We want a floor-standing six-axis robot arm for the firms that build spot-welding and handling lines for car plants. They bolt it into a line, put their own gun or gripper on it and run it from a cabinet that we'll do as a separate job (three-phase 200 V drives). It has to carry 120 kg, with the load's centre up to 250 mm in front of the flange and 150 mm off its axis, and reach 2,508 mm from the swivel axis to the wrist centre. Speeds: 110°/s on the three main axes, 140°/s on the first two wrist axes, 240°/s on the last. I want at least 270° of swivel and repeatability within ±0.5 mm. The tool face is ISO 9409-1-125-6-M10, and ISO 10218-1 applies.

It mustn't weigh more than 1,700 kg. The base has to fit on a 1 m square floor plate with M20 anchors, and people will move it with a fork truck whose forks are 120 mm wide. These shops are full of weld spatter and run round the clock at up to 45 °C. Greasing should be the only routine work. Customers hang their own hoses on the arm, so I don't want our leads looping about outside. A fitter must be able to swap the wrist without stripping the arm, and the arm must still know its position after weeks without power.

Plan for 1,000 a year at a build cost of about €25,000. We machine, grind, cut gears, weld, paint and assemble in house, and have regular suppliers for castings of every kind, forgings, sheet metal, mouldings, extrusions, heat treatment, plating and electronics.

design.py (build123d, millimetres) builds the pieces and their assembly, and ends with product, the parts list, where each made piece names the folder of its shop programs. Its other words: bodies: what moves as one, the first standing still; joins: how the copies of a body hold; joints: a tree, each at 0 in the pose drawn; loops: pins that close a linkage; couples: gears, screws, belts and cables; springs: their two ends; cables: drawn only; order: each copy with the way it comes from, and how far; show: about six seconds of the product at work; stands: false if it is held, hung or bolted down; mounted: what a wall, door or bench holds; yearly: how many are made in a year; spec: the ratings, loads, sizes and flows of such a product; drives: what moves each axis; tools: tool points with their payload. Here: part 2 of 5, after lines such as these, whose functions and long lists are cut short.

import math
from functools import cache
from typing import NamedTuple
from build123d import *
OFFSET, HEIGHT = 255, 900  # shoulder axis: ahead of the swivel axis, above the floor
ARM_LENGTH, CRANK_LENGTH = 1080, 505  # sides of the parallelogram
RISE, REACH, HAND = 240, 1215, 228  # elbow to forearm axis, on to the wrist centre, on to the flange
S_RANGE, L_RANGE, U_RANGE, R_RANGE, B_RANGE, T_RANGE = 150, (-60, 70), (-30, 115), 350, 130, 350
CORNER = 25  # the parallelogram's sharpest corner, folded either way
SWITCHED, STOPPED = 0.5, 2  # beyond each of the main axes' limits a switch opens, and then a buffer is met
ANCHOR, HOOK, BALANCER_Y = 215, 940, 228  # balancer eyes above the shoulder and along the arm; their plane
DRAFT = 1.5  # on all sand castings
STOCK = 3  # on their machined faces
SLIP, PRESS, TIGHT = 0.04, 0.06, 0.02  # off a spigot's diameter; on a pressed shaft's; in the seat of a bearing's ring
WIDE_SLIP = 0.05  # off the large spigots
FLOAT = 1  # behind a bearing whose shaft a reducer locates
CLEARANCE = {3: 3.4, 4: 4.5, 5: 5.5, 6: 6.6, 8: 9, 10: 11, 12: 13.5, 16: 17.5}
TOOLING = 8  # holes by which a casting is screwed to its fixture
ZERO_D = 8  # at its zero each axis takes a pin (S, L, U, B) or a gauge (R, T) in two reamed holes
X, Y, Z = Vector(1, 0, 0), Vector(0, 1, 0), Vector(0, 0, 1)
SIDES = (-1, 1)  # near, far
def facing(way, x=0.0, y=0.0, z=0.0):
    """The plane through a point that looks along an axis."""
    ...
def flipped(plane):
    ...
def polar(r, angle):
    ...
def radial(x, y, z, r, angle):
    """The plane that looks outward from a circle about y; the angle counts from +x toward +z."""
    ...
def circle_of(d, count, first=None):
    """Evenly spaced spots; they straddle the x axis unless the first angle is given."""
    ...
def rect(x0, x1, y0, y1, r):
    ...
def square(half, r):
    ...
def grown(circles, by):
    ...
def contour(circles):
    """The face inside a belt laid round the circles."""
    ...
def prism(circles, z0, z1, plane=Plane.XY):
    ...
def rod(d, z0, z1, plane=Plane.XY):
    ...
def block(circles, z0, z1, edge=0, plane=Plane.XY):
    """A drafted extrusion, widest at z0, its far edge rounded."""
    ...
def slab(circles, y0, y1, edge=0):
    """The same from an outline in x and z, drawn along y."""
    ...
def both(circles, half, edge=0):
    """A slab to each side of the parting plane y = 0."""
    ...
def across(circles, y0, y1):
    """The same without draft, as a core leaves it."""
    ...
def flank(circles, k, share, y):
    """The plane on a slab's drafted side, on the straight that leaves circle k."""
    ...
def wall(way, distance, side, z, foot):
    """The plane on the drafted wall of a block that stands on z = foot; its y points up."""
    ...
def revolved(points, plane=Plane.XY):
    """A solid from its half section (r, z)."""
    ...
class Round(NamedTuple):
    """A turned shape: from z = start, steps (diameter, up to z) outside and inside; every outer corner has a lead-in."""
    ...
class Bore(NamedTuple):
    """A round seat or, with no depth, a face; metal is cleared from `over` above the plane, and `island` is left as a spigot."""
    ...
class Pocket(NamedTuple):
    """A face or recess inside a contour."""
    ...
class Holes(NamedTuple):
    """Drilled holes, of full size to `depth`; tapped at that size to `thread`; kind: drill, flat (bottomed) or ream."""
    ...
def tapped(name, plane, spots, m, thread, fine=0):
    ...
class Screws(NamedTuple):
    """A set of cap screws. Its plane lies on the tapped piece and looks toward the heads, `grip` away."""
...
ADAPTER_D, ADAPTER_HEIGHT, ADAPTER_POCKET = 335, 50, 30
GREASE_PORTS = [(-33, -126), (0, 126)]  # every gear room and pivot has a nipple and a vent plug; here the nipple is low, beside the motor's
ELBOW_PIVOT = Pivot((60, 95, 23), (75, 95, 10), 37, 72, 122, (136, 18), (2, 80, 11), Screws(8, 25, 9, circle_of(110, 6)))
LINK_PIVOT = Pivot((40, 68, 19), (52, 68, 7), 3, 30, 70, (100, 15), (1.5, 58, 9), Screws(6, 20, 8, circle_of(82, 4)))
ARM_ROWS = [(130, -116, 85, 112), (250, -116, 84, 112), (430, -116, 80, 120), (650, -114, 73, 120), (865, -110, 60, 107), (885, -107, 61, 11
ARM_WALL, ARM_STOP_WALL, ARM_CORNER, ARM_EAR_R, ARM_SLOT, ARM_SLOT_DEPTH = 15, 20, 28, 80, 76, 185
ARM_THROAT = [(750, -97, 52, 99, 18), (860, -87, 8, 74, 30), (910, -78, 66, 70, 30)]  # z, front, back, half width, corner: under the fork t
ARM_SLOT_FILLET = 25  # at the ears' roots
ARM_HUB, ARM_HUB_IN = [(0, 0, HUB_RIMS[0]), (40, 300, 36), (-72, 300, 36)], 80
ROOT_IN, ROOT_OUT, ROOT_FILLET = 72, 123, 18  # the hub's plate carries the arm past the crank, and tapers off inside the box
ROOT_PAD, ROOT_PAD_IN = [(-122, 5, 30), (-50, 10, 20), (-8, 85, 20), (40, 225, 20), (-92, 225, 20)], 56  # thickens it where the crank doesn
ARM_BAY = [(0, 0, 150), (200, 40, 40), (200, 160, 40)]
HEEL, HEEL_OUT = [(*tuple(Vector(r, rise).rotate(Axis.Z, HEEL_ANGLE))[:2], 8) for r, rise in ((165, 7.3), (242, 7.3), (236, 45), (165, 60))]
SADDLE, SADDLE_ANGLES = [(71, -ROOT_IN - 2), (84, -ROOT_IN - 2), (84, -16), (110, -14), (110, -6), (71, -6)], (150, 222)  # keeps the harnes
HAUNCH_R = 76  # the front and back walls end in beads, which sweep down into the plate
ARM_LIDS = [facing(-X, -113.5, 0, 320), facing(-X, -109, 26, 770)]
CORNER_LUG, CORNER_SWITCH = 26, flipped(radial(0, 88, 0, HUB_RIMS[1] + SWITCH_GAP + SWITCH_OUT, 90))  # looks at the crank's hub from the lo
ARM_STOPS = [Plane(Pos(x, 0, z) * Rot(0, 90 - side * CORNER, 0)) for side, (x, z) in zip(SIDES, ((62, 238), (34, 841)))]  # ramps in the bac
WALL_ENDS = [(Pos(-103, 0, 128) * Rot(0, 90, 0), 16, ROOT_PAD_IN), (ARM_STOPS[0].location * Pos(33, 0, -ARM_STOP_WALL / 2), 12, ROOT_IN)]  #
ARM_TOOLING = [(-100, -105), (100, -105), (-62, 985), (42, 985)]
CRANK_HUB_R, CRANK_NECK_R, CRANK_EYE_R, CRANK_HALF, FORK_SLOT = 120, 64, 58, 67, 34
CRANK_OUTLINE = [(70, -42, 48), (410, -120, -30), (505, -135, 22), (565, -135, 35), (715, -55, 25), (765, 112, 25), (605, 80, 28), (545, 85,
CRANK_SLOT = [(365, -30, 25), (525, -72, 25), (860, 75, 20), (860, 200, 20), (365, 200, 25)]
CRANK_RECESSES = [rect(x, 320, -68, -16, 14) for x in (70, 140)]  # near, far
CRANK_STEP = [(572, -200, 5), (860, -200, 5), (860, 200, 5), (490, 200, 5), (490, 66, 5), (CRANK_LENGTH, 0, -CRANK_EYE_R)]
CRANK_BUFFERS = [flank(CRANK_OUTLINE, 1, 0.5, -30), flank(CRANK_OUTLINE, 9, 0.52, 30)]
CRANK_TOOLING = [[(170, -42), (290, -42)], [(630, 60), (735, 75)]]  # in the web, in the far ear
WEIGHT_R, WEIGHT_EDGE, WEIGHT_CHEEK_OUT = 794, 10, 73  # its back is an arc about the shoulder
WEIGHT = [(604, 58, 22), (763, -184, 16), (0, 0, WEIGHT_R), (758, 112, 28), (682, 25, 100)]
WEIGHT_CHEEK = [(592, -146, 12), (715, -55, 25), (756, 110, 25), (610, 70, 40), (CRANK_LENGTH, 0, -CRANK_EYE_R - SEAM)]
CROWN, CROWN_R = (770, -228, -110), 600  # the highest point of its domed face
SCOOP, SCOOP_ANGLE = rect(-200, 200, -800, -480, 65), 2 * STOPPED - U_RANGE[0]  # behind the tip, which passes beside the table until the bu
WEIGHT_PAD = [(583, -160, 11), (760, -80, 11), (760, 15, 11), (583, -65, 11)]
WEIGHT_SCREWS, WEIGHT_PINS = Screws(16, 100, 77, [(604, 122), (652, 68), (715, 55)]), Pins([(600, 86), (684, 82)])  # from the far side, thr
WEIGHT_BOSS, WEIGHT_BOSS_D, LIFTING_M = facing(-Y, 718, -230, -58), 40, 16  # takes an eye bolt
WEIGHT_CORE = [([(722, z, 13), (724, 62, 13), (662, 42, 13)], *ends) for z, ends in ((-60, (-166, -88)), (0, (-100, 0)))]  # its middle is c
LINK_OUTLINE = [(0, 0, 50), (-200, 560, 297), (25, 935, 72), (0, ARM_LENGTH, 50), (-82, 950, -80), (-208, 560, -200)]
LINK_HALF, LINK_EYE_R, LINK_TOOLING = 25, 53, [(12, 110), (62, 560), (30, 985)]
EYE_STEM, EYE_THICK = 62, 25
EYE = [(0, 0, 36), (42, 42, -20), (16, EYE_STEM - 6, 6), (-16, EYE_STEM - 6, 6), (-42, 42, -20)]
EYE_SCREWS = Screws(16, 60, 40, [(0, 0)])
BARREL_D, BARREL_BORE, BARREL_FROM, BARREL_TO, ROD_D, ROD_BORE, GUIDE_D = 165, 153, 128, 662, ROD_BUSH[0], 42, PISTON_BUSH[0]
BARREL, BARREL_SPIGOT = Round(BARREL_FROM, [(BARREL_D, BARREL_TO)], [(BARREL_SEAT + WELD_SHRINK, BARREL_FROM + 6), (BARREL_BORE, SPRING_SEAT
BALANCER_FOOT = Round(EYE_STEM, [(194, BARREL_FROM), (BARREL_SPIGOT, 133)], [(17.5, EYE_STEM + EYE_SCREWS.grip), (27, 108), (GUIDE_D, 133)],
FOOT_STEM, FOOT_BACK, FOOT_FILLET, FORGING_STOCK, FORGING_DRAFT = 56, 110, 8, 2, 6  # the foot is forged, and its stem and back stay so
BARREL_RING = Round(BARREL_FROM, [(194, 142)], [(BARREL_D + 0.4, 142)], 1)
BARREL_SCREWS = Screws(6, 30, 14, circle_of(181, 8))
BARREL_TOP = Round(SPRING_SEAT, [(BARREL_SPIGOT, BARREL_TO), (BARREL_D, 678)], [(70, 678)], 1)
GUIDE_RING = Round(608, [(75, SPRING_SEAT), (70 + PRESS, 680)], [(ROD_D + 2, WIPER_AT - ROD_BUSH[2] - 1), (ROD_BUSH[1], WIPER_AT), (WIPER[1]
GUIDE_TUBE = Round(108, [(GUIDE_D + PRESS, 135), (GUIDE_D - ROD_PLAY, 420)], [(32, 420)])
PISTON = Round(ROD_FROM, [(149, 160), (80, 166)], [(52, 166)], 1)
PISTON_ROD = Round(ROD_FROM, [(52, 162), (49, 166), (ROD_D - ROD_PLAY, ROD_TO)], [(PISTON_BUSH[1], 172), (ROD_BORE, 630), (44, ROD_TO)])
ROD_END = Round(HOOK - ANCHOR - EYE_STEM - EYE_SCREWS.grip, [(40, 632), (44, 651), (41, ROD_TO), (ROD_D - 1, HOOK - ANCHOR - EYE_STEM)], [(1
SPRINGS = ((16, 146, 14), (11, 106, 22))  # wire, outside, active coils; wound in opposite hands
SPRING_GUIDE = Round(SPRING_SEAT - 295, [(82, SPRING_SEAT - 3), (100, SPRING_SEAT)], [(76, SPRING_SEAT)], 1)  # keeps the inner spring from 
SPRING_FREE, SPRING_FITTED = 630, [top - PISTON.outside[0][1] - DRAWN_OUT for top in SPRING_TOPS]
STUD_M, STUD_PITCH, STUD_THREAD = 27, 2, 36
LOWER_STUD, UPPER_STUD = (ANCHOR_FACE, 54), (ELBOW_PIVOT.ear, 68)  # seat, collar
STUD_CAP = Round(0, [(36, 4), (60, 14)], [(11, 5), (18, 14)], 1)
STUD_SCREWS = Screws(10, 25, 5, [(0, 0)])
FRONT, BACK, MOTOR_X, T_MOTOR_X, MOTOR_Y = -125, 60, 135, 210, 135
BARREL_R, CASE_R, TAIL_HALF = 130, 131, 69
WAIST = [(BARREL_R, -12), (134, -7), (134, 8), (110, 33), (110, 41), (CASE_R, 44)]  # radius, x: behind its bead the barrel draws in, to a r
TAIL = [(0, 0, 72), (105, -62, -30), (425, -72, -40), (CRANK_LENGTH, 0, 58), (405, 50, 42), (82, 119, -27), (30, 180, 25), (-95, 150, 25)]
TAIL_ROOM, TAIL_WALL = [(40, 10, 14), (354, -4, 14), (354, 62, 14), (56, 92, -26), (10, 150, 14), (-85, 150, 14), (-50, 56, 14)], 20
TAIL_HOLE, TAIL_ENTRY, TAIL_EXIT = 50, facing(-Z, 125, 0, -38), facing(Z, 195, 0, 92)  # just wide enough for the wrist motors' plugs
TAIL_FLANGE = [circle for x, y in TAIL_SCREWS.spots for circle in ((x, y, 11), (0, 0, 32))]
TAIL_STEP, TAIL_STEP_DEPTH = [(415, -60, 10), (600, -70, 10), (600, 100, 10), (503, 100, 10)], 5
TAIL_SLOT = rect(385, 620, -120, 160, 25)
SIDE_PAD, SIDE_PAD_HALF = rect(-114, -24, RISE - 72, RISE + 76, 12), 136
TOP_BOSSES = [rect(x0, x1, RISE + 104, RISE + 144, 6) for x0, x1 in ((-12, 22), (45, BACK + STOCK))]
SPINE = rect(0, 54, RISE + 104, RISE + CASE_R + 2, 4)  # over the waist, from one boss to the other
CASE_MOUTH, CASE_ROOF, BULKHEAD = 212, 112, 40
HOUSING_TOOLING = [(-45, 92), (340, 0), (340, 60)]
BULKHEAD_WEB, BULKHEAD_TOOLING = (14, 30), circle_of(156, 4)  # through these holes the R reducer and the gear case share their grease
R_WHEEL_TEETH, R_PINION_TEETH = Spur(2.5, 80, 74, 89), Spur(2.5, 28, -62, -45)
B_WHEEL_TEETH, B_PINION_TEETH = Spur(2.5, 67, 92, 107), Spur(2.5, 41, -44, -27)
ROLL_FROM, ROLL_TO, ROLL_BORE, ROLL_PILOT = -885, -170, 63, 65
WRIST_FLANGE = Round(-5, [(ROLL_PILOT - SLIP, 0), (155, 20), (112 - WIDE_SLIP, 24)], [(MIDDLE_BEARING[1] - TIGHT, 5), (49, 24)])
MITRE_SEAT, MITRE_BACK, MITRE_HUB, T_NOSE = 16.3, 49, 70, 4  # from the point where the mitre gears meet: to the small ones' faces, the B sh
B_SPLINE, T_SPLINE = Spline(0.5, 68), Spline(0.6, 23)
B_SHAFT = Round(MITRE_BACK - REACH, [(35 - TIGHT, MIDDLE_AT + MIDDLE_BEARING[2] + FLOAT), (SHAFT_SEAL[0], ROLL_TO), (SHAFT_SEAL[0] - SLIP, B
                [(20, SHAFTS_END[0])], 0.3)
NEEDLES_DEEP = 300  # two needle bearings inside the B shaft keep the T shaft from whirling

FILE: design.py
NEEDLES_AT = (B_SHAFT.start + NEEDLES_DEEP - NEEDLES[2], B_SHAFT.end - NEEDLES_DEEP)
COUPLING = Round(139, [(44, 154), (36, 157), (44, 169), (36, 172), (44, 189)], [(T_SPLINE.minor, 154), (22, 189)])

# ---------------------------------------------------------------- wrist: from the wrist centre
WRIST_BACK = REACH + ROLL_FROM - WRIST_FLANGE.outside[1][1]
NECK_ROWS = [(0, 49, 51, 18), (100, 49, 51, 22), (160, 52, 53, 34), (236, 69, 69, 63)]  # x, half height, half width, corner
WRIST_D, KNUCKLE_R, NOSE_D, NOSE_X, NEAR_FACE, FAR_FACE = 150, 58, 94, -52, -63, 52
WRIST_BEARING_X, CHEEK_BEARING_Y, GEAR_ROOM_X = 52, -43, 45
CHEEK_IN, CHEEK_FLOOR, CHEEK_TOP, FAR_CHEEK_IN = -66, -81, -113, 56
CROSS_X = -108  # second cross shaft
NEAR_CHEEK = [(0, 0, 53), (-130, 38, 10), (-130, -38, 10)]
FAR_CHEEK, FAR_CHEEK_EDGE = [(15, -30, 90), (0, 0, 96), (-120, 64, 20), (-120, -64, 20)], 14  # with a heel behind the reducer
BRIDGE, BRIDGE_R = [(CROSS_X, 0, 31), (-146, 77, 8), (-146, -77, 8)], 82
BEND_TOOLING = [(x, side * 64) for x in (-110, -90) for side in SIDES]
CHEEK_ROOM = [(0, 0, 34), (CROSS_X / 2, 0, 36), (-123, 22, 11), (-123, -22, 11), (CROSS_X / 2, 0, 36)]
T_CARRIER = -199
T_SEAT = T_CARRIER + T_REDUCER.faces[1]
CARTRIDGE = Round(-6, [(66, 0), (CHEEK_SEAL[0] - TIGHT, 25.7), (WRIST_BEARING[0] - TIGHT, 40)], [(32 - TIGHT / 2, 3.1), (27, 31), (32 - TIGHT / 2, 40)])  # its step carries the seal's lip and keeps the cheek's bearing in
CARTRIDGE_SCREWS, CARTRIDGE_FLATS = Screws(4, 14, 6, circle_of(57, 4)), 50
CHEEK_TEETH, CHEEK_HUB = Spur(2, 22, 92, 106), -CHEEK_FLOOR - CARTRIDGE.start
IDLER_TEETH = CHEEK_TEETH._replace(teeth=32)
MITRE_SPLINED, CHEEK_SPLINED = 29, 97  # where the teeth end; the hob runs out under the hubs' plain bores
CROSS_TEETH = [T_SPLINE.shaft(MITRE_SEAT, MITRE_SPLINED), T_SPLINE.shaft(CHEEK_SPLINED, CHEEK_TEETH.z1 - 0.3)]  # the shaft ends short, so that its screws clamp gears, inner rings and spacer
CROSS_NECK = CROSS_TEETH[0].neck
CROSS_SHAFT = Round(MITRE_SEAT, [(15 - TIGHT, MITRE_SPLINED), (CROSS_NECK, MITRE_SPLINED + RUN_OUT), (15, CHEEK_SPLINED - RUN_OUT), (CROSS_NECK, CHEEK_SPLINED), (15 - TIGHT, CROSS_TEETH[1].z1)], edge=0.3)
IDLER_BEARING_AT = CHEEK_TEETH.z0 + 2
CROSS_SCREWS = Screws(5, 12, 1.5, [(0, 0)])
IDLER_GROOVE = Groove(Plane.XY.offset(IDLER_BEARING_AT + IDLER_BEARING[2]), 32, 33.2, 1.2, 2)
IDLER_STUD = Round(-CHEEK_FLOOR - 4, [(12 - SLIP, -CHEEK_FLOOR), (17, IDLER_BEARING_AT), (12, IDLER_BEARING_AT + 9.8)], [(6.6, IDLER_BEARING_AT + 9.8)])
IDLER_SCREWS = Screws(6, 40, 28.6, [(0, 0)])
COVER_THICK, COVER_BOSS = 8, (78, 18)
COVER_SCREWS = Screws(4, 12, 4, [(x, side * z) for x, z in ((26, 36), (-60, 42), (-127, 39)) for side in SIDES])
B_COVER = Round(0, [(190, 28)], [(160, 20.5), (0, 28)], 1)
TOOL_FLANGE = Round(-4, [(50 - SLIP, 0), (140, 15), (160, HAND + T_CARRIER)], [(0, 21), (80, HAND + T_CARRIER)], 1)  # ISO 9409-1-125-6-M10: outside 160, recess 80 H7, pin 10 H7
TOOL_CIRCLE, TOOL_M, TOOL_DOWEL = 125, 10, 10
CROSS_BEARINGS_AT = (41, CHEEK_HUB - CROSS_BEARING[2])
CROSS_SPACER = Round(CROSS_BEARINGS_AT[0] + CROSS_BEARING[2], [(20, CROSS_BEARINGS_AT[1])], [(15.2, CROSS_BEARINGS_AT[1])], 0.3)
LARGE_SHIM, SMALL_SHIM, MITRE_BEARING_X = (45.1, 55, 0.5), (25.1, 35, 0.5), 31  # chosen at the bench to set the mitres' backlash, and the thickness of the hubs' snap rings with them
MITRE_BEARING_END = MITRE_BEARING_X + MITRE_BEARING[2]
NESTED_BEARING = (35, 35 + MITRE_BEARING[2])  # the T shaft's gear runs in the B shaft's: from, to
WRIST_GROOVE = Groove(facing(-X, WRIST_BEARING_X), 68, 69.2, 1.5, 2.3)
B_MITRE_GROOVES = [Groove(Plane.XY.offset(WRIST_BEARING_X + WRIST_BEARING[2]), 45, 43.8, 1.5, 2.3), Groove(facing(-Z, z=NESTED_BEARING[0]), 42, 43.2, 1.5, 2.3)]
T_MITRE_GROOVE = Groove(Plane.XY.offset(NESTED_BEARING[1]), 25, 24.3, 1.2, 1.75)
LARGE_MITRE, SMALL_MITRE = (3, 24, 12, 38), (2, 20, 8, 21)  # module, teeth, face width, where the hub starts
LARGE_HUB = [(56, 44), (52, WRIST_BEARING_X - LARGE_SHIM[2])]


def buffer_tap(plane, through=0, buffer=BUFFER):
    return tapped("buffer thread", plane, [(0, 0)], buffer.m, max(through, buffer.stud) + 4)


def zero_hole(plane, depth=10):
    return Holes("zero hole", plane, [(0, 0)], ZERO_D, depth, kind="ream")


def switch_tap(plane, through):
    return Holes("switch thread", plane, [(0, 0)], SWITCH_M, through + 4, thread=min(through + 2, SWITCH_LENGTH - SWITCH_OUT + 6), fine=1)


def notches(rim, gaps, y0, y1):
    """A hub's rim is cut away between these angles, so that a switch opens just inside them and stays open through the whole overrun."""
    seen = NOTCH_R - 0.6 * abs(y1 - y0) * math.tan(math.radians(DRAFT))
    edge = math.degrees(math.sqrt(seen ** 2 - (NOTCH_R - NOTCH_DEPTH + SWITCH_RANGE - SWITCH_GAP) ** 2) / rim) + SWITCHED
    ends = [[(*polar(rim + NOTCH_R - NOTCH_DEPTH, angle), NOTCH_R) for angle in (start + edge, end - edge)] for start, end in gaps]
    return [slab(circles, y0, y1) for circles in ends]


def lid_rooms(plane):
    """A cored seat and window for a harness cover."""
    return [prism(square(LID_SIZE / 2 + 2, 10), 0, 6, plane), prism(LID_WINDOW, -20, 1, plane)]


def nipple_tap(plane, spots, through):
    return Holes("grease port", plane, spots, NIPPLE_M, through + 5, thread=min(through + 3, 29), fine=1)


def tooling(plane, spots, through, sunk=0):
    """Holes for the fixture's screws; where their heads would be in a cutter's way, they are sunk."""
    seats = [Holes("fixture hole seats", plane, spots, 18, sunk, STOCK)] if sunk else []
    return [Holes("fixture holes", plane, spots, TOOLING, through + 2, STOCK), *seats]


def motor_seat(motor, plane, through=0, wall=0):
    return [Bore("motor pilot", plane, motor.spigot, through or SPIGOT_LENGTH + 1, 0.5, 1), motor.screws.taps("motor threads", plane, wall)]


def fork_cuts(pivot, x, z, pad):
    """Faces, bores and threads of a fork's two ears."""
    faces = [facing(Y * side, x, side * pivot.ear, z) for side in SIDES]
    return [cut for face in faces for cut in (Bore("ear face", face, pad), Bore("ear bore", face, pivot.seal[0], pivot.ear - pivot.eye, 0.5, 1), pivot.screws.taps("cap threads", face))]


def eye_cuts(pivot, x, z, pad, fit=TIGHT):
    """Faces and bearing seats of the eye between them."""
    faces = [facing(Y * side, x, side * pivot.eye, z) for side in SIDES]
    return [cut for face in faces for cut in (Bore("eye face", face, pad), Bore("bearing seat", face, pivot.bearing[1] - fit, pivot.eye - pivot.inner, 0.5, 1))]


def hub_cuts(side, d):
    """Where a main reducer's carrier is bolted on; a cap in the pilot closes its grease room."""
    face, pilot = facing(Y * side, y=side * HUB_FACE), MAIN_REDUCER.carrier.inside[0][0] - WIDE_SLIP
    return [Bore("pilot's end", face.offset(5), d), Bore("carrier face and pilot", face.offset(5), d, 5, 0.5, 1, pilot), MAIN_REDUCER.carrier_screws.taps("carrier threads", face),
            MAIN_REDUCER.pin.seats(face), Bore("cap's seat", face.offset(5), END_CAP[0], END_CAP[1], 0.5, 1)]


def casting(outside, rooms, cuts, ribs=()):
    with BuildPart() as part:
        add(outside)
        for room in rooms:
            add(room, mode=Mode.SUBTRACT)
        for rib in ribs:
            add(rib)
        for cut in cuts:
            add(cut.solids(), mode=Mode.SUBTRACT)
    return part.part


def turned(shape, *cuts):
    with BuildPart() as part:
        with BuildSketch(Plane.XZ):
            add(Face(Wire.make_polygon(list(dict.fromkeys(shape.section())))))
        revolve(axis=Axis.Z)
        for cut in cuts:
            add(cut if isinstance(cut, Solid) else cut.solids(), mode=Mode.SUBTRACT)
    return part.part


def plate(size, thick, corner, *holes):
    """Flat sheet with sets of holes (diameter, spots)."""
    with BuildPart() as part:
        with BuildSketch():
            RectangleRounded(*size, corner)
            for d, spots in holes:
                with Locations(*spots):
                    Circle(d / 2, mode=Mode.SUBTRACT)
        extrude(amount=thick)
    return part.part


# ---------------------------------------------------------------- base
def base_outside():
    with BuildPart() as part:
        for outline, top, edge in ((FOOT, FOOT_TOP, 6), ([(0, 0, DRUM_R)], DRUM_TOP, 5), (NOSE, NOSE_TOP, 8), (STOP, STOP_TOP, 8), (FORKS, FORKS_TOP, 8), (REAR_BOX, REAR_TOP, 6)):
            add(block(outline, -STOCK, top, edge))
        add([block([(seat.origin.X, seat.origin.Y, 16)], NOSE_TOP - 5, seat.origin.Z, 2) for seat in S_SWITCHES])
        add(block([(0, 0, WELL_R)], DRUM_TOP + 5, DECK + 6, 10), mode=Mode.SUBTRACT)
    return part.part


def base_rooms():
    near, far, floor, roof = FORK_POCKET
    hollow = [block(outline, -10, top, 5) for outline, top in BASE_ROOMS]
    pockets = [prism(rect(*sorted((side * near, side * far)), floor, roof, 10), -215, 215, facing(X)) for side in SIDES]
    pad = block(grown(BASE_CLAMP_PAD, 1), -44, STOCK, 0, BASE_CLAMP_SEAT)
    return [hollow[0].fuse(*hollow[1:]).cut(pad), rod(66, 100, 200), prism(PANEL_WINDOW, -40, 6, PANEL), *pockets]


UNDERSIDE = facing(-Z)
BASE_TOOLING_CUTS = tooling(UNDERSIDE, BASE_TOOLING, FOOT_TOP, 10)
BASE_CUTS = [
    Pocket("floor face", UNDERSIDE, rect(-510, 375, -458, 458, 45)),
    *S_REDUCER.carrier_screws.holes("carrier screws", facing(-Z, z=DECK), 3, 36),
    Holes("anchor holes", UNDERSIDE, ANCHORS, ANCHOR_D, FOOT_TOP + 2),
    Bore("carrier seat", facing(Z, z=DECK + 6), S_REDUCER.carrier.outside[0][0] + WIDE_SLIP, 6, 1, 1),
    Bore("cable tube's seat", facing(Z, z=DECK), 72, DECK - DECK_UNDER + 4, 0.5, 1),
    Holes("anchor seats", facing(Z, z=FOOT_TOP - 2), ANCHORS, 42, 0, 3, kind="flat"),
    PANEL_SCREWS.taps("panel threads", PANEL, BASE_WALL + 2),
    *(buffer_tap(seat, buffer=S_BUFFER) for seat in S_BUFFERS),
    Holes("locating holes", UNDERSIDE, LOCATORS, LOCATOR_D, FOOT_TOP + 2, kind="ream"),
    S_REDUCER.pin.seats(facing(Z, z=DECK)),
    zero_hole(facing(Z, S_ZERO, 0, STOP_TOP)),
    Pocket("clamp's seat", BASE_CLAMP_SEAT, grown(BASE_CLAMP_PAD, 3)),
    BUNDLE_SCREWS.taps("clamp threads", BASE_CLAMP_SEAT),
]
S_INLET = Holes("grease inlet", wall(Y, DRUM_R, 0, S_INLET_Z, -STOCK), [(0, 0)], BUSH_M, DRUM_R - S_INLET_R - 5, thread=BUSH_THREAD + 4, fine=BUSH_PITCH)
BUSH_PORT = nipple_tap(Plane.XY.offset(BUSH_HEAD[1]), [(0, 0)], BUSH_HEAD[1] + BUSH_THREAD - 4)
BASE_PORTS = [S_INLET, Holes("grease way", facing(Z, z=DECK), [(0, S_INLET_R)], 8, DECK - S_INLET_Z + 5),
              *(switch_tap(seat, seat.origin.Z - NOSE_TOP + BASE_WALL) for seat in S_SWITCHES), EARTH_SCREWS.taps("earth thread", EARTH_SEAT)]


def make_base():
    return casting(base_outside(), base_rooms(), BASE_TOOLING_CUTS + BASE_CUTS + BASE_PORTS)


def make_cable_tube():
    return turned(CABLE_TUBE)


def make_tube_liner():
    return turned(LINER)


INLET_SPOTS = [(x0 + x, y0 + y) for (x0, y0), screws in zip(INLETS, INLET_SCREWS) for x, y in screws.spots]
INLET_WINDOWS = [rect(x - length / 2, x + length / 2, y - INLET_WIDTH / 2, y + INLET_WIDTH / 2, 3) for (x, y), length in zip(INLETS, INLET_LENGTHS)]
PANEL_HOLES = [(CLEARANCE[PANEL_SCREWS.m], PANEL_SCREWS.spots)]
PANEL_DRILLED = [Holes("earth stud's hole", Plane.XY.offset(PANEL_THICK), [EARTH_AT], EARTH_NUT[0], PANEL_THICK + 1, kind="ream"),
                 tapped("socket threads", Plane.XY.offset(PANEL_THICK), INLET_SPOTS, 4, PANEL_THICK + 2)]


def make_connector_panel():
    return casting(plate(PANEL_SIZE, PANEL_THICK, 8, *PANEL_HOLES), [prism(window, -1, PANEL_THICK + 1) for window in INLET_WINDOWS], PANEL_DRILLED)


# ---------------------------------------------------------------- turning head
DOG_POCKET = rect(-DOG_THICK / 2 - 1, DOG_THICK / 2 + 1, -DOG_FOOT[0] / 2, DOG_FOOT[0] / 2, 11)


def head_outside():
    with BuildPart() as part:
        add(rod(2 * RIM_R, RIM_UNDER, RIM_TOP + 20) & both(rect(-400, 400, 200, RIM_TOP + 2, 20), 400))
        add(rod(2 * TABLE_R, RIM_UNDER + 10, TABLE_TOP + 20) & both(TABLE, 400))
        add(rod(464, S_SEAT - STOCK, RIM_UNDER + 5))
        add(both(COLUMN, COLUMN_HALF + 5) & prism(COLUMN_PLAN, 300, 900))
        add(both(COLUMN, COLUMN_HALF + 5) & both(COLUMN_STEP, COLUMN_HALF, 5))
        add(both(UPRIGHT, UPRIGHT_OUT, 8))
        add(both([(-OFFSET, HEIGHT, 171)], MAIN_SEAT + STOCK))
        add([both(pad, STOP_PAD_HALF, 3) for pad in STOP_PADS])
        add(both(ANCHOR_LUG, UPRIGHT_OUT - 4, 6))
        add(both([(-OFFSET, HEIGHT + ANCHOR, 34)], ANCHOR_FACE + STOCK))
        add(both(TURRET, TURRET_HALF, 14))
    return part.part


def head_rooms():
    column = across(COLUMN_ROOM, -COLUMN_HALF, COLUMN_HALF) & prism(grown(COLUMN_PLAN, -HEAD_WALL), 300, 900)
    column = column.fuse(across(LEDGE_ROOM, -UPRIGHT_IN, UPRIGHT_IN), across(TURRET_ROOM, HEAD_WALL - TURRET_HALF, TURRET_HALF - HEAD_WALL))
    column = column.cut(across(grown(TROUGH, HEAD_WALL), -UPRIGHT_OUT + 12, UPRIGHT_OUT - 12))
    pinion_well = rod(108, S_SEAT + 23 - S_MOTOR_Z, 30, S_MOTOR)
    ring = revolved([(233, 240), (328, 240), (328, 284), (303, 302), (303, 340), (293, 350), (243, 350), (233, 340)]).cut(rod(148, -200, 0, S_MOTOR), prism(grown(DOG_POCKET, 18), -100, 100, DOG))
    ears = [prism(rect(*sorted((-side * 16, side * 60)), -17, 17, 8), -SWITCH_EAR[1], -SWITCH_EAR[0], seat) for side, seat in zip(SIDES, HEAD_SWITCHES)]
    trough = less(across(TROUGH, -UPRIGHT_IN, UPRIGHT_IN), [*ears, prism(rect(-33, 50, -50, 33, 8), -45, 0, REAR_STOP)])
    harness_holes = [rod(HARNESS_D, -HEAD_WALL - 8, 1, HARNESS_WAY), rod(HARNESS_D + 14, 0, 10, HARNESS_WAY), *lid_rooms(FLOOR_LID), *lid_rooms(TURRET_LID), *(rod(LEAD_HOLE, -30, 1, wall) for wall in LEAD_EXITS)]
    return [trough, column, ring, rod(380 - 2 * STOCK, 240, GEAR_ROOF), pinion_well, rod(80, 300, TABLE_TOP + 8), *harness_holes,
            prism(HATCH_WINDOW, -30, 10, HATCH), across([(-OFFSET, HEIGHT, 142 - STOCK)], -220, 220), across([(-OFFSET, HEIGHT + ANCHOR, ANCHOR_CORE / 2)], -220, 220)]


MAIN_SEATS = [facing(Y * side, -OFFSET, side * MAIN_SEAT, HEIGHT) for side in SIDES]
ANCHOR_SEATS = [facing(Y * side, -OFFSET, side * ANCHOR_FACE, HEIGHT + ANCHOR) for side in SIDES]
RING_SEATS = [Plane((*polar(TABLE_R, at + angle), RING_Z), x_dir=Z, z_dir=(*polar(1, at + angle), 0)) for at in RING_AT for angle in RING_SCREW_ANGLES]
TUBE_SEAL_SEAT = facing(-Z, z=GEAR_ROOF + CENTRE_BEARING[2] + FLOAT)
HEAD_TOOLING_CUTS = tooling(facing(Z, z=RIM_TOP), HEAD_TOOLING, RIM_TOP - RIM_UNDER)
HEAD_CUTS = [
    Bore("reducer face", S_CASE, 490),
    Bore("reducer pilot", S_CASE, S_REDUCER.case.outside[2][0] + WIDE_SLIP, 20, 0.5, 1),
    Bore("centre bearing's seat", facing(-Z, z=GEAR_ROOF), CENTRE_BEARING[1] + SLIP, CENTRE_BEARING[2] + FLOAT, 1),
    Bore("seal seat", TUBE_SEAL_SEAT, TUBE_SEAL[1], TUBE_SEAL[2], 1),
    S_REDUCER.case_screws.taps("reducer threads", S_CASE),
    Pocket("dog's pocket", DOG.offset(DOG_SUNK), DOG_POCKET, DOG_SUNK, 0.5),
    DOG_SCREWS.taps("dog threads", DOG),
    Pocket("swivel motor's seat", S_MOTOR, square(MAIN_MOTOR.flange / 2 + 1, MAIN_MOTOR.corner + 1), 0, 12),
    *motor_seat(MAIN_MOTOR, S_MOTOR),
    *(cut for seat in MAIN_SEATS for cut in (Bore("reducer face", seat, 342), Bore("reducer bore", seat, MAIN_REDUCER.case.outside[0][0], MAIN_SEAT - UPRIGHT_IN + 1, 0.5, 1),
                                             MAIN_REDUCER.case_screws.taps("reducer threads", seat))),
    *(cut for seat in ANCHOR_SEATS for cut in (Bore("stud face", seat, 76), tapped("stud thread", seat, [(0, 0)], STUD_M, ANCHOR_FACE - UPRIGHT_IN + 6, STUD_PITCH))),
    *(RING_SCREWS.taps("ring thread", seat) for seat in RING_SEATS),
    HATCH_SCREWS.taps("hatch threads", HATCH),
    Holes("switch leads' holes", FLOOR, SWITCH_EXITS, SWITCH_HOLE, HEAD_WALL + 2),
    *(LID_SCREWS.taps("cover threads", lid, HEAD_WALL) for lid in (FLOOR_LID, TURRET_LID)),
    *map(buffer_tap, L_BUFFERS),
    buffer_tap(REAR_STOP, buffer=REAR_BUFFER),
    *(zero_hole(facing(Y, x - OFFSET, STOP_PAD_HALF, HEIGHT + z), STOP_PAD_HALF - UPRIGHT_IN + 2) for x, z in (L_ZERO, U_ZERO)),
]
TABLE_PORT = nipple_tap(flank(TABLE, 2, 0.3, 50), [(0, 0)], TABLE_TOP - GEAR_ROOF)
HEAD_PORTS = [TABLE_PORT, zero_hole(facing(-Z, S_ZERO, 0, RIM_UNDER), RIM_TOP - RIM_UNDER + 4), *(switch_tap(seat.offset(-SWITCH_EAR[0]), SWITCH_EAR[1] - SWITCH_EAR[0]) for seat in HEAD_SWITCHES)]


def make_turning_head():
    return casting(head_outside(), head_rooms(), HEAD_TOOLING_CUTS + HEAD_CUTS + HEAD_PORTS)


def make_head_cover():
    return plate(HATCH_SIZE, HATCH_THICK, 12, (CLEARANCE[HATCH_SCREWS.m], HATCH_SCREWS.spots))

LID_HOLES = [(CLEARANCE[LID_SCREWS.m], LID_SCREWS.spots + CLAMP_SCREWS.spots)]


def make_harness_cover():
    return plate((LID_SIZE, LID_SIZE), LID_THICK, 9, *LID_HOLES)


RING_HOLES = [Holes("screw hole", Plane((*polar(TABLE_R + RING_THICK, angle), 0), x_dir=Z, z_dir=(*polar(1, angle), 0)), [(0, 0)], 7, RING_THICK + 1) for angle in RING_SCREW_ANGLES]


def make_swivel_ring():
    """One of the two strips round the table."""
    with BuildPart() as part:
        with BuildSketch(Plane.XZ.rotated((0, 0, -RING_ARC / 2))):
            with Locations((TABLE_R + RING_THICK / 2, 0)):
                Rectangle(RING_THICK, RING_WIDTH)
        revolve(axis=Axis.Z, revolution_arc=RING_ARC)
        add(cutters(RING_HOLES), mode=Mode.SUBTRACT)
    return part.part


DOG_SIDE = [(DOG_FOOT[0] / 2, 0, STOCK), (DOG_FOOT[0] / 2, DOG_FOOT[1] - STOCK, STOCK), (DOG_HALF + 5, DOG_FOOT[1] + 5, -5), (DOG_HALF - 3, DOG_LENGTH - 3, 3)]
DOG_OUTLINE = [*DOG_SIDE, *((-y, z, r) for y, z, r in DOG_SIDE[::-1])]
DOG_CUTS = [Pocket("sole", UNDERSIDE, grown(DOG_POCKET, 10)), *DOG_SCREWS.holes("screws", Plane.XY, DOG_FOOT[1] - DOG_SCREWS.grip)]


def dog_blank():
    return prism(DOG_OUTLINE, -DOG_THICK / 2, DOG_THICK / 2, facing(X))


def make_swivel_dog():
    return casting(dog_blank() & prism(grown(DOG_POCKET, -WIDE_SLIP), -STOCK, DOG_LENGTH), [], DOG_CUTS)


def adapter_outside():
    return block([(0, 0, ADAPTER_D / 2 + 0.5)], -STOCK, ADAPTER_HEIGHT - 3, 4).fuse(block(square(MAIN_MOTOR.flange / 2 + 2, MAIN_MOTOR.corner + 2), ADAPTER_HEIGHT - 5, ADAPTER_HEIGHT + STOCK))


def adapter_rooms():
    return [block([(0, 0, 142 - STOCK)], -STOCK - 1, ADAPTER_POCKET - 6).fuse(block([(0, 0, 114)], 0, ADAPTER_POCKET - 1), block([(0, 0, 45)], 0, ADAPTER_HEIGHT + 10))]


ADAPTER_TOP = facing(Z, z=ADAPTER_HEIGHT)
ADAPTER_PORTS = nipple_tap(facing(Z, z=ADAPTER_HEIGHT - 3), GREASE_PORTS, 24)
ADAPTER_PORT_SEATS = Holes("fixture hole seats", facing(-Z, z=ADAPTER_POCKET - 7), [(x, -y) for x, y in GREASE_PORTS], 14, 13)
ADAPTER_CUTS = [
    Bore("reducer face", UNDERSIDE, 360),
    Bore("reducer pilot", UNDERSIDE, MAIN_REDUCER.case.outside[2][0], ADAPTER_POCKET + 1, 0.5, 1),
    Pocket("motor face", ADAPTER_TOP, square(MAIN_MOTOR.flange / 2 + 8, MAIN_MOTOR.corner + 8)),
    *motor_seat(MAIN_MOTOR, ADAPTER_TOP, wall=ADAPTER_HEIGHT - ADAPTER_POCKET),
    *MAIN_REDUCER.case_screws.holes("case screws", Plane.XY.offset(MAIN_REDUCER.faces[0] - MAIN_REDUCER.faces[1]), 11, 40),
]


def make_motor_adapter():
    return casting(adapter_outside(), adapter_rooms(), [*ADAPTER_CUTS, ADAPTER_PORTS, ADAPTER_PORT_SEATS])


S_WHEEL = Round(0, [(S_WHEEL_TEETH.tip, S_WHEEL_TEETH.z1)], [(100, S_WHEEL_TEETH.z1)], 0)
S_WHEEL_TOOLING = tooling(facing(Z, z=S_WHEEL.end), circle_of(260, 6), S_WHEEL.end)
S_WHEEL_HOLES = S_WHEEL_SCREWS.holes("screws", Plane.XY, S_WHEEL_TEETH.z1 - S_WHEEL_SCREWS.grip)


def make_s_wheel():
    return turned(S_WHEEL, S_WHEEL_TEETH, *S_WHEEL_HOLES, *S_WHEEL_TOOLING)


def pinion_blank(motor, teeth, hub, recess):
    """A pinion lies as its motor does: against the shaft's collar, its washer 0.5 beyond the shaft's end."""
    back, seat = -motor.collar[1], -motor.shaft - 0.5
    start = min(teeth.z0, seat)
    nose = [(hub, teeth.z0)] if start < teeth.z0 else []
    return Round(start, [*nose, (teeth.tip, teeth.z1), (hub, back)], [*([(recess, seat)] if recess else []), (motor.key.shaft, back)])


S_PINION, R_PINION, B_PINION = pinion_blank(MAIN_MOTOR, S_PINION_TEETH, 56, 46), pinion_blank(WRIST_MOTOR, R_PINION_TEETH, 42, 32), pinion_blank(WRIST_MOTOR, B_PINION_TEETH, 42, 0)


def keyed_gear(blank, teeth, key, *cuts):
    return turned(blank, teeth, key.slot(blank.start - 1, blank.end + 1), *cuts)


def make_s_pinion():
    return keyed_gear(S_PINION, S_PINION_TEETH, MAIN_MOTOR.key)


# ---------------------------------------------------------------- lower arm, crank, link
def drafted_section(plane, x0, x1, half, corner, near=None):
    """A rounded rectangle whose sides lean in from y = 0 by the draft."""
    near, slope = near or half, math.tan(math.radians(DRAFT))
    face = Face(Wire.make_polygon([(x1, 0), (x1 - half * slope, half), (x0 + half * slope, half), (x0, 0), (x0 + near * slope, -near), (x1 - near * slope, -near)]))
    return plane * face.fillet_2d(corner, [v for v in face.vertices() if abs(v.Y) > 1]).outer_wire()


def arm_loft():
    return Solid.make_loft([drafted_section(Plane.XY.offset(z), x0, x1, half, ARM_CORNER) for z, x0, x1, half in ARM_ROWS], ruled=True)


def arm_hollow():
    """Its first two sections lie on the hub's plate."""
    box = [(z, x0 + ARM_WALL, x1 - ARM_WALL, half - ARM_WALL, ROOT_FILLET, ROOT_IN * (k < 2)) for k, (z, x0, x1, half) in enumerate(ARM_ROWS) if z < ARM_THROAT[0][0]]
    return Solid.make_loft([drafted_section(Plane.XY.offset(z), *section) for z, *section in box + ARM_THROAT], ruled=True)


def wall_end(place, r, foot):
    """A bead along the wall's end, and the haunch on which it runs out into the plate at y = -foot."""
    top, half = HAUNCH_R - r - 2 - foot, r - 3
    haunch = Solid.revolve(Face(Wire.make_circle(r, facing(Y, y=top))), 90, Axis((HAUNCH_R, top, 0), Z))
    web = Solid.make_box(HAUNCH_R + r + 2, HAUNCH_R, 2 * half, Plane((-r - 2, top - HAUNCH_R - 1, -half)))
    return place * web.cut(rod(2 * HAUNCH_R, -r, r, facing(Z, HAUNCH_R, top))).fuse(haunch, across([(0, 0, r)], top, ROOT_IN))


def arm_root():
    """What stands on the plate's inner face: the pad, the walls' ends and the harness's saddle."""
    sector = across([(0, 0, 1), *((*polar(200, angle), 1) for angle in SADDLE_ANGLES)], -100, 0)
    pad = Solid.make_loft([(Plane.XZ.offset(y) * contour(grown(ROOT_PAD, by))).outer_wire() for y, by in ((ROOT_IN + 1, 6), (ROOT_PAD_IN, -14))], ruled=True)
    return [pad.cut(across([(0, 0, CRANK_NECK_R + 8)], -100, 0)), *(wall_end(*end) for end in WALL_ENDS), *(revolved(SADDLE, facing(Y)) & sector).solids()]


ARM_GAPS = [sorted((SWITCH_ANGLE - end, SWITCH_ANGLE - end - side * 22)) for side, end in zip(SIDES, L_RANGE)]
CRANK_GAPS = [(SWITCH_ANGLE - U_RANGE[0], CORNER), (180 - CORNER, 360 + SWITCH_ANGLE - U_RANGE[1])]


def arm_outside():
    with BuildPart() as part:
        add(arm_loft())
        add(both([(0, ARM_LENGTH, ARM_EAR_R + 2)], ELBOW_PIVOT.ear + STOCK, 2))
        add(both([(0, HOOK, 38)], ELBOW_PIVOT.ear + STOCK))
        add(slab(ARM_HUB, -ROOT_IN, -ROOT_OUT, 8))
        add(revolved([(0, ROOT_OUT - 1), (140, ROOT_OUT - 1), (122, HUB_FACE + 5 + STOCK), (0, HUB_FACE + 5 + STOCK)], facing(-Y)))
        add(notches(HUB_RIMS[0], ARM_GAPS, -HUB_FACE, 1 - ROOT_IN), mode=Mode.SUBTRACT)
        add(slab(HEEL, -ROOT_IN, -HEEL_OUT, 2))
    return part.part


def arm_rooms():
    pads = [stop * across(rect(*sorted((-side * 36, side * 140)), -ARM_STOP_WALL, 0, 9), -130, 130) for side, stop in zip(SIDES, ARM_STOPS)]
    ramps = [stop * prism(rect(-near, ARM_SLOT, 0, 90, 14), -100, 100, facing(X)) for stop, near in zip(ARM_STOPS, (ROOT_IN, ARM_SLOT))]
    inside = less(arm_hollow(), pads).fuse(ramps[0], across(ARM_BAY, -ROOT_IN, 140))
    return [inside.cut(prism(rect(-14, 40, -17, 17, 8), -CORNER_LUG, 0, CORNER_SWITCH)), ramps[1], *(room for lid in ARM_LIDS for room in lid_rooms(lid)),
            prism(rect(-ARM_SLOT, ARM_SLOT, ARM_LENGTH - ARM_SLOT_DEPTH, 1250, ARM_SLOT_FILLET), -150, 150, facing(X)), across([(0, ARM_LENGTH, ELBOW_PIVOT.seal[0] / 2 - STOCK)], -140, 140),
            *(across([(0, 0, r)], -y, -40) for r, y in ((END_CAP[0] / 2 - STOCK, 150), (SHOULDER_BEARING[1] / 2 - STOCK, ARM_HUB_IN + 19), (CRANK_NECK_R + 6, ARM_HUB_IN)))]


HOOK_SEATS = [facing(Y * side, 0, side * ELBOW_PIVOT.ear, HOOK) for side in SIDES]
ARM_TOOLING_CUTS = [*tooling(facing(-Y, y=-ROOT_OUT), ARM_TOOLING, ROOT_OUT - ROOT_IN + 2), *tooling(facing(Y, y=HUB_FACE - 4), [(x, -z) for x, z in ARM_TOOLING[2:]], 48)]
ARM_CUTS = [
    *hub_cuts(-1, 274),
    Bore("support bearing's seat", facing(Y, y=-ARM_HUB_IN), SHOULDER_BEARING[1] - TIGHT, SHOULDER_BEARING[2], 0.5, 1),
    Bore("relief for its inner ring", facing(Y, y=-ARM_HUB_IN - SHOULDER_BEARING[2]), 112, 2 * FLOAT, 0.5),
    *fork_cuts(ELBOW_PIVOT, 0, ARM_LENGTH, 172),
    *(cut for seat in HOOK_SEATS for cut in (Bore("stud face", seat, 80), tapped("stud thread", seat, [(0, 0)], STUD_M, ELBOW_PIVOT.ear - ARM_SLOT + 6, STUD_PITCH))),
    buffer_tap(ARM_STOPS[1], ARM_STOP_WALL),
    switch_tap(CORNER_SWITCH, CORNER_LUG),
    *(LID_SCREWS.taps("cover threads", lid, ARM_WALL) for lid in ARM_LIDS),
    zero_hole(facing(Y, L_ZERO[0], ARM_ROWS[0][3], L_ZERO[1])),
]


def make_lower_arm():
    return casting(arm_outside(), arm_rooms(), ARM_TOOLING_CUTS + ARM_CUTS, arm_root())


def crank_outside():
    with BuildPart() as part:
        add(both(CRANK_OUTLINE, CRANK_HALF, 6))
        add(slab([(0, 0, CRANK_HUB_R)], 0, HUB_FACE + 5 + STOCK))
        add(slab([(0, 0, CRANK_NECK_R)], 0, -ARM_HUB_IN + 6, 4))
        add(slab([(0, 0, 47)], -60, -ARM_HUB_IN - SHOULDER_BEARING[2] - STOCK))
        add(both([(CRANK_LENGTH, 0, 53)], LINK_PIVOT.ear + STOCK))
        add(slab(CRANK_STEP, -CRANK_HALF - 1, -FORK_SLOT - STOCK, 3), mode=Mode.SUBTRACT)
        add(notches(HUB_RIMS[1], CRANK_GAPS, HUB_FACE + 10, CRANK_HALF + 2), mode=Mode.SUBTRACT)
        add(slab([(0, 0, CRANK_HUB_R - NOTCH_DEPTH + 1)], 0, HUB_FACE + 5 + STOCK))
        for side, recess in zip(SIDES, CRANK_RECESSES):
            add(slab(recess, side * (CRANK_HALF + 1), side * 13, 8), mode=Mode.SUBTRACT)
    return part.part


def crank_rooms():
    core = END_CAP[0] / 2 - STOCK
    hub = revolved([(0, -120), (22, -120), (22, -52), (core, -40), (core, 26), (74, 26), (86, 38), (86, 74), (74, 86), (core, 86), (core, 150), (0, 150)], facing(Y))
    open_side = across(CRANK_SLOT, -FORK_SLOT - 3 * STOCK, 0) & across(CRANK_STEP, -CRANK_HALF, 1)
    return [hub, across(CRANK_SLOT, -FORK_SLOT, FORK_SLOT), open_side, across([(CRANK_LENGTH, 0, LINK_PIVOT.seal[0] / 2 - STOCK)], -90, 90)]


JOURNAL_END, WEIGHT_SEAT = facing(-Y, y=-ARM_HUB_IN - SHOULDER_BEARING[2]), facing(-Y, y=-FORK_SLOT)
WEIGHT_FACE = flipped(WEIGHT_SEAT)
CRANK_TOOLING_CUTS = tooling(facing(-Y, y=-13), CRANK_TOOLING[0], 26) + tooling(facing(-Y, y=FORK_SLOT), CRANK_TOOLING[1], CRANK_HALF - FORK_SLOT)
CRANK_CUTS = [
    *hub_cuts(1, 250),
    Bore("journal's end", JOURNAL_END, 104),
    Bore("support bearing's journal", JOURNAL_END, 124, SHOULDER_BEARING[2] + FLOAT, 0.5, 1, SHOULDER_BEARING[0] - SLIP),
    *fork_cuts(LINK_PIVOT, CRANK_LENGTH, 0, 112),
    Pocket("counterweight face", WEIGHT_SEAT, WEIGHT_PAD),
    *WEIGHT_SCREWS.holes("counterweight screws", WEIGHT_FACE, CRANK_HALF + FORK_SLOT - WEIGHT_SCREWS.grip),
    WEIGHT_PINS.holes(WEIGHT_FACE),
    *map(buffer_tap, CRANK_BUFFERS),
    zero_hole(facing(Y, U_ZERO[0], CRANK_HALF, U_ZERO[1])),
]


def make_crank():
    return casting(crank_outside(), crank_rooms(), CRANK_TOOLING_CUTS + CRANK_CUTS)


def weight_outside():
    foot = STOCK - FORK_SLOT
    with BuildPart() as part:
        add(slab(WEIGHT, foot, CROWN[1] - 1))
        add(Solid.make_sphere(CROWN_R, Plane(Vector(CROWN) + Y * CROWN_R), -90, 90), mode=Mode.INTERSECT)
        fillet(part.faces().filter_by(GeomType.SPHERE).edges(), WEIGHT_EDGE)
        add(slab(WEIGHT_CHEEK, foot, -WEIGHT_CHEEK_OUT, WEIGHT_EDGE))
        add(block([(0, 0, WEIGHT_BOSS_D / 2)], -20, 0, 3, WEIGHT_BOSS))
    return part.part


def weight_rooms():
    return [Rot(0, -SCOOP_ANGLE, 0) * prism(SCOOP, 0, WEIGHT_R, facing(X)), *(across(*core) for core in WEIGHT_CORE)]


WEIGHT_CUTS = [Pocket("joint face", WEIGHT_FACE, rect(560, 804, -150, 168, 20)), WEIGHT_SCREWS.taps("threads", WEIGHT_FACE), WEIGHT_PINS.seats(WEIGHT_FACE),
               tapped("eye bolt's thread", WEIGHT_BOSS, [(0, 0)], LIFTING_M, 30)]


def make_counterweight():
    return casting(weight_outside(), weight_rooms(), WEIGHT_CUTS)


def link_outside():
    return both(LINK_OUTLINE, LINK_HALF, 8).fuse(*(both([(0, z, LINK_EYE_R)], LINK_PIVOT.eye + STOCK, 2) for z in (0, ARM_LENGTH)))


def link_rooms():
    return [across([(0, z, 30)], -50, 50) for z in (0, ARM_LENGTH)]


LINK_TOOLING_CUTS = tooling(facing(-Y, y=-LINK_HALF), LINK_TOOLING, 2 * LINK_HALF)
LINK_CUTS = [cut for z in (0, ARM_LENGTH) for cut in eye_cuts(LINK_PIVOT, 0, z, 112)]
LINK_PORTS = [nipple_tap(radial(0, 0, z, LINK_EYE_R, angle), [(0, 0)], 7) for z, angles in ((0, (180, 0)), (ARM_LENGTH, (30, 180))) for angle in angles]
LINK_WAYS = [Holes("grease way", port.plane, port.spots, 4, 25) for port in LINK_PORTS]  # on, between the two bearings


def make_link():
    return casting(link_outside(), link_rooms(), LINK_TOOLING_CUTS + LINK_CUTS + LINK_PORTS + LINK_WAYS)


def pin_shape(p):
    """From the flange's seat, z = 0, through the fork toward -z."""
    bore, sleeve, (pitch, _, nut), far = p.bearing[0], p.seal[0] - SLIP, p.nut, -2 * p.ear
    return Round(far - nut - 2, [(bore, far + 1), (bore - 2 * pitch, far + 1 + 2 * pitch), (bore, p.outer - p.ear), (sleeve, 0), (p.flange[0], p.flange[1])], edge=1)


def collar_shape(p):
    return Round(0, [(p.seal[0] - SLIP, p.ear - p.outer + 0.5)], [(p.bearing[0] + SLIP, p.ear - p.outer + 0.5)], 1)


def cap_shape(p):
    return Round(0, [p.flange], [(p.nut[1] + 4, p.nut[2] + 3), (0, p.flange[1])], 1)


def flange_holes(p):
    return p.screws.holes("screws", Plane.XY, p.flange[1] - p.screws.grip)


def make_elbow_pin():
    return turned(pin_shape(ELBOW_PIVOT), *flange_holes(ELBOW_PIVOT))


def make_elbow_collar():
    return turned(collar_shape(ELBOW_PIVOT))


def make_elbow_cap():
    return turned(cap_shape(ELBOW_PIVOT), *flange_holes(ELBOW_PIVOT))


def make_link_pin():
    return turned(pin_shape(LINK_PIVOT), *flange_holes(LINK_PIVOT))


def make_link_collar():
    return turned(collar_shape(LINK_PIVOT))


def make_link_cap():
    return turned(cap_shape(LINK_PIVOT), *flange_holes(LINK_PIVOT))


# ---------------------------------------------------------------- balancers
EYE_FACE = facing(-Y, y=-EYE_THICK / 2)
EYE_CUTS = [Bore("bearing seat", EYE_FACE, EYE_BEARING[1] - 2 * TIGHT, (EYE_THICK + EYE_BEARING[2]) / 2 - EYE_RING_INSET, 0.5, 0.5), Bore("shoulder", EYE_FACE, 42, EYE_THICK + 1, 0.5),
            EYE_SCREWS.taps("stem thread", facing(Z, z=EYE_STEM))]


def make_balancer_eye():
    return casting(across(EYE, -EYE_THICK / 2, EYE_THICK / 2), [], EYE_CUTS)


FOOT_TAPS = BARREL_SCREWS.taps("barrel threads", Plane.XY.offset(BARREL_FROM), 18)
BARREL_RING_HOLES = BARREL_SCREWS.holes("screws", Plane.XY.offset(BARREL_FROM))
VENTS = tapped("vents", Plane.XY.offset(BALANCER_FOOT.end), circle_of(100, 2, 0), 8, 26)  # to hang or take off a balancer, two screws in them hold the piston out


FOOT_PARTING = (FOOT_BACK + BARREL_FROM) / 2


def foot_forging():
    lean, rim, spigot = math.tan(math.radians(FORGING_DRAFT)), *(d / 2 + FORGING_STOCK for d, _ in BALANCER_FOOT.outside)
    start, face, end = EYE_STEM - FORGING_STOCK, BARREL_FROM + FORGING_STOCK, BALANCER_FOOT.end + FORGING_STOCK
    root = (FOOT_STEM / 2 + (FOOT_BACK - start) * lean, FOOT_BACK)
    with BuildPart() as part:
        with BuildSketch(Plane.XZ) as sketch:
            Polygon((0, start), (FOOT_STEM / 2, start), root, (rim, FOOT_BACK), (rim + (face - FOOT_PARTING) * lean, FOOT_PARTING), (rim, face),
                    (spigot + end - face, face), (spigot, end), (0, end), align=None)
            fillet(sketch.vertices().sort_by_distance(root)[0], FOOT_FILLET)
            fillet([sketch.vertices().sort_by_distance(corner)[0] for corner in ((FOOT_STEM / 2, start), (rim, FOOT_BACK), (rim, face))], 4)
        revolve(axis=Axis.Z)
    return part.part


def make_balancer_foot():
    return casting(foot_forging() & BALANCER_FOOT.solid(), [], [FOOT_TAPS, VENTS])


def make_barrel():
    return turned(BARREL)


def make_barrel_ring():
    return turned(BARREL_RING, *BARREL_RING_HOLES)


def make_barrel_top():
    return turned(BARREL_TOP)


def make_guide_ring():
    return turned(GUIDE_RING)


def make_guide_tube():
    return turned(GUIDE_TUBE)


def make_piston():
    return turned(PISTON)


def make_piston_rod():
    return turned(PISTON_ROD)


def make_rod_end():
    return turned(ROD_END)


def spring(k):
    (wire, outside, _), length = SPRINGS[k], SPRING_FITTED[k]
    return turned(Round(0, [(outside, length)], [(outside - 2 * wire, length)], 0))


def make_outer_spring():
    return spring(0)


def make_inner_spring():
    return spring(1)


def make_spring_guide():
    return turned(SPRING_GUIDE)


def stud_shape(seat, collar):
    """From its seat, z = 0, out to the eye's bearing."""
    bearing = BALANCER_Y - EYE_BEARING[2] / 2 - seat
    return Round(-STUD_THREAD, [(STUD_M, -6), (STUD_M - 1.5 * STUD_PITCH, 0), (collar, bearing - 5), (36, bearing), (EYE_BEARING[0], bearing + EYE_BEARING[2] - 0.3)], edge=1)


def stud_cuts(seat, collar):
    shape, flat = stud_shape(seat, collar), collar / 2 - 4
    flats = [Pocket("spanner flat", Plane.XY.offset(shape.outside[2][1]), rect(*sorted((side * flat, side * (flat + 25))), -30, 30, 11), 12, 1) for side in SIDES]
    return [*flats, STUD_SCREWS.taps("cap thread", Plane.XY.offset(shape.end))]


def make_lower_stud():
    return turned(stud_shape(*LOWER_STUD), *stud_cuts(*LOWER_STUD))


def make_upper_stud():
    return turned(stud_shape(*UPPER_STUD), *stud_cuts(*UPPER_STUD))


def make_stud_cap():
    return turned(STUD_CAP)


# ---------------------------------------------------------------- upper arm
ON_AXIS = facing(X, z=RISE)


def housing_outside():
    barrel = [(0, FRONT - STOCK), (BARREL_R, FRONT - STOCK), *WAIST, (CASE_R, BACK + STOCK), (0, BACK + STOCK)]
    with BuildPart() as part:
        add(revolved(barrel, ON_AXIS))
        add(both(SIDE_PAD, SIDE_PAD_HALF, 5))
        add([both(boss, 15, 3) for boss in TOP_BOSSES])
        add(both(SPINE, 12, 3))
        add(both(TAIL, TAIL_HALF, 8))
        add(prism(grown(TAIL_FLANGE, 2), -10, 0, TAIL_ENTRY))
        add([slab(TAIL_STEP, side * (TAIL_HALF + 1), side * (TAIL_HALF - TAIL_STEP_DEPTH), 3) for side in SIDES], mode=Mode.SUBTRACT)
        add(both([(0, 0, 66)], ELBOW_PIVOT.eye + STOCK))
        add(both([(CRANK_LENGTH, 0, 53)], LINK_PIVOT.ear + STOCK))
    return part.part


def housing_rooms():
    front, back = BULKHEAD_WEB
    inside = [(0, -150), (99.5 - STOCK, -150), (99.5 - STOCK, -84), (112, -70), (112, 6), (104, front), (40, front), (40, BULKHEAD - 1), (58, BULKHEAD - 1), (66, back), (88, back), (94, back + 6), (94, 90), (0, 90)]
    tail = less(across(TAIL_ROOM, TAIL_WALL - TAIL_HALF, TAIL_HALF - TAIL_WALL), [across([(0, 0, 64)], -80, 80), rod(2 * BARREL_R - 4, -200, 70, ON_AXIS)])
    return [revolved(inside, ON_AXIS), tail, *(rod(TAIL_HOLE, -40, 5, hole) for hole in (TAIL_ENTRY, TAIL_EXIT)), across(TAIL_SLOT, -FORK_SLOT, FORK_SLOT),
            across([(0, 0, 42)], -90, 90), across([(CRANK_LENGTH, 0, LINK_PIVOT.seal[0] / 2 - STOCK)], -90, 90)]


HOUSING_FRONT, HOUSING_BACK = facing(-X, FRONT, 0, RISE), facing(X, BACK, 0, RISE)
HOUSING_TOOLING_CUTS = [cut for side in SIDES for cut in tooling(facing(Y * side, y=side * TAIL_HALF), [(x, -side * z) for x, z in HOUSING_TOOLING], TAIL_WALL + 2)]
HOUSING_TOOLING_CUTS += tooling(facing(X, BULKHEAD_WEB[1], 0, RISE), BULKHEAD_TOOLING, BULKHEAD_WEB[1] - BULKHEAD_WEB[0])
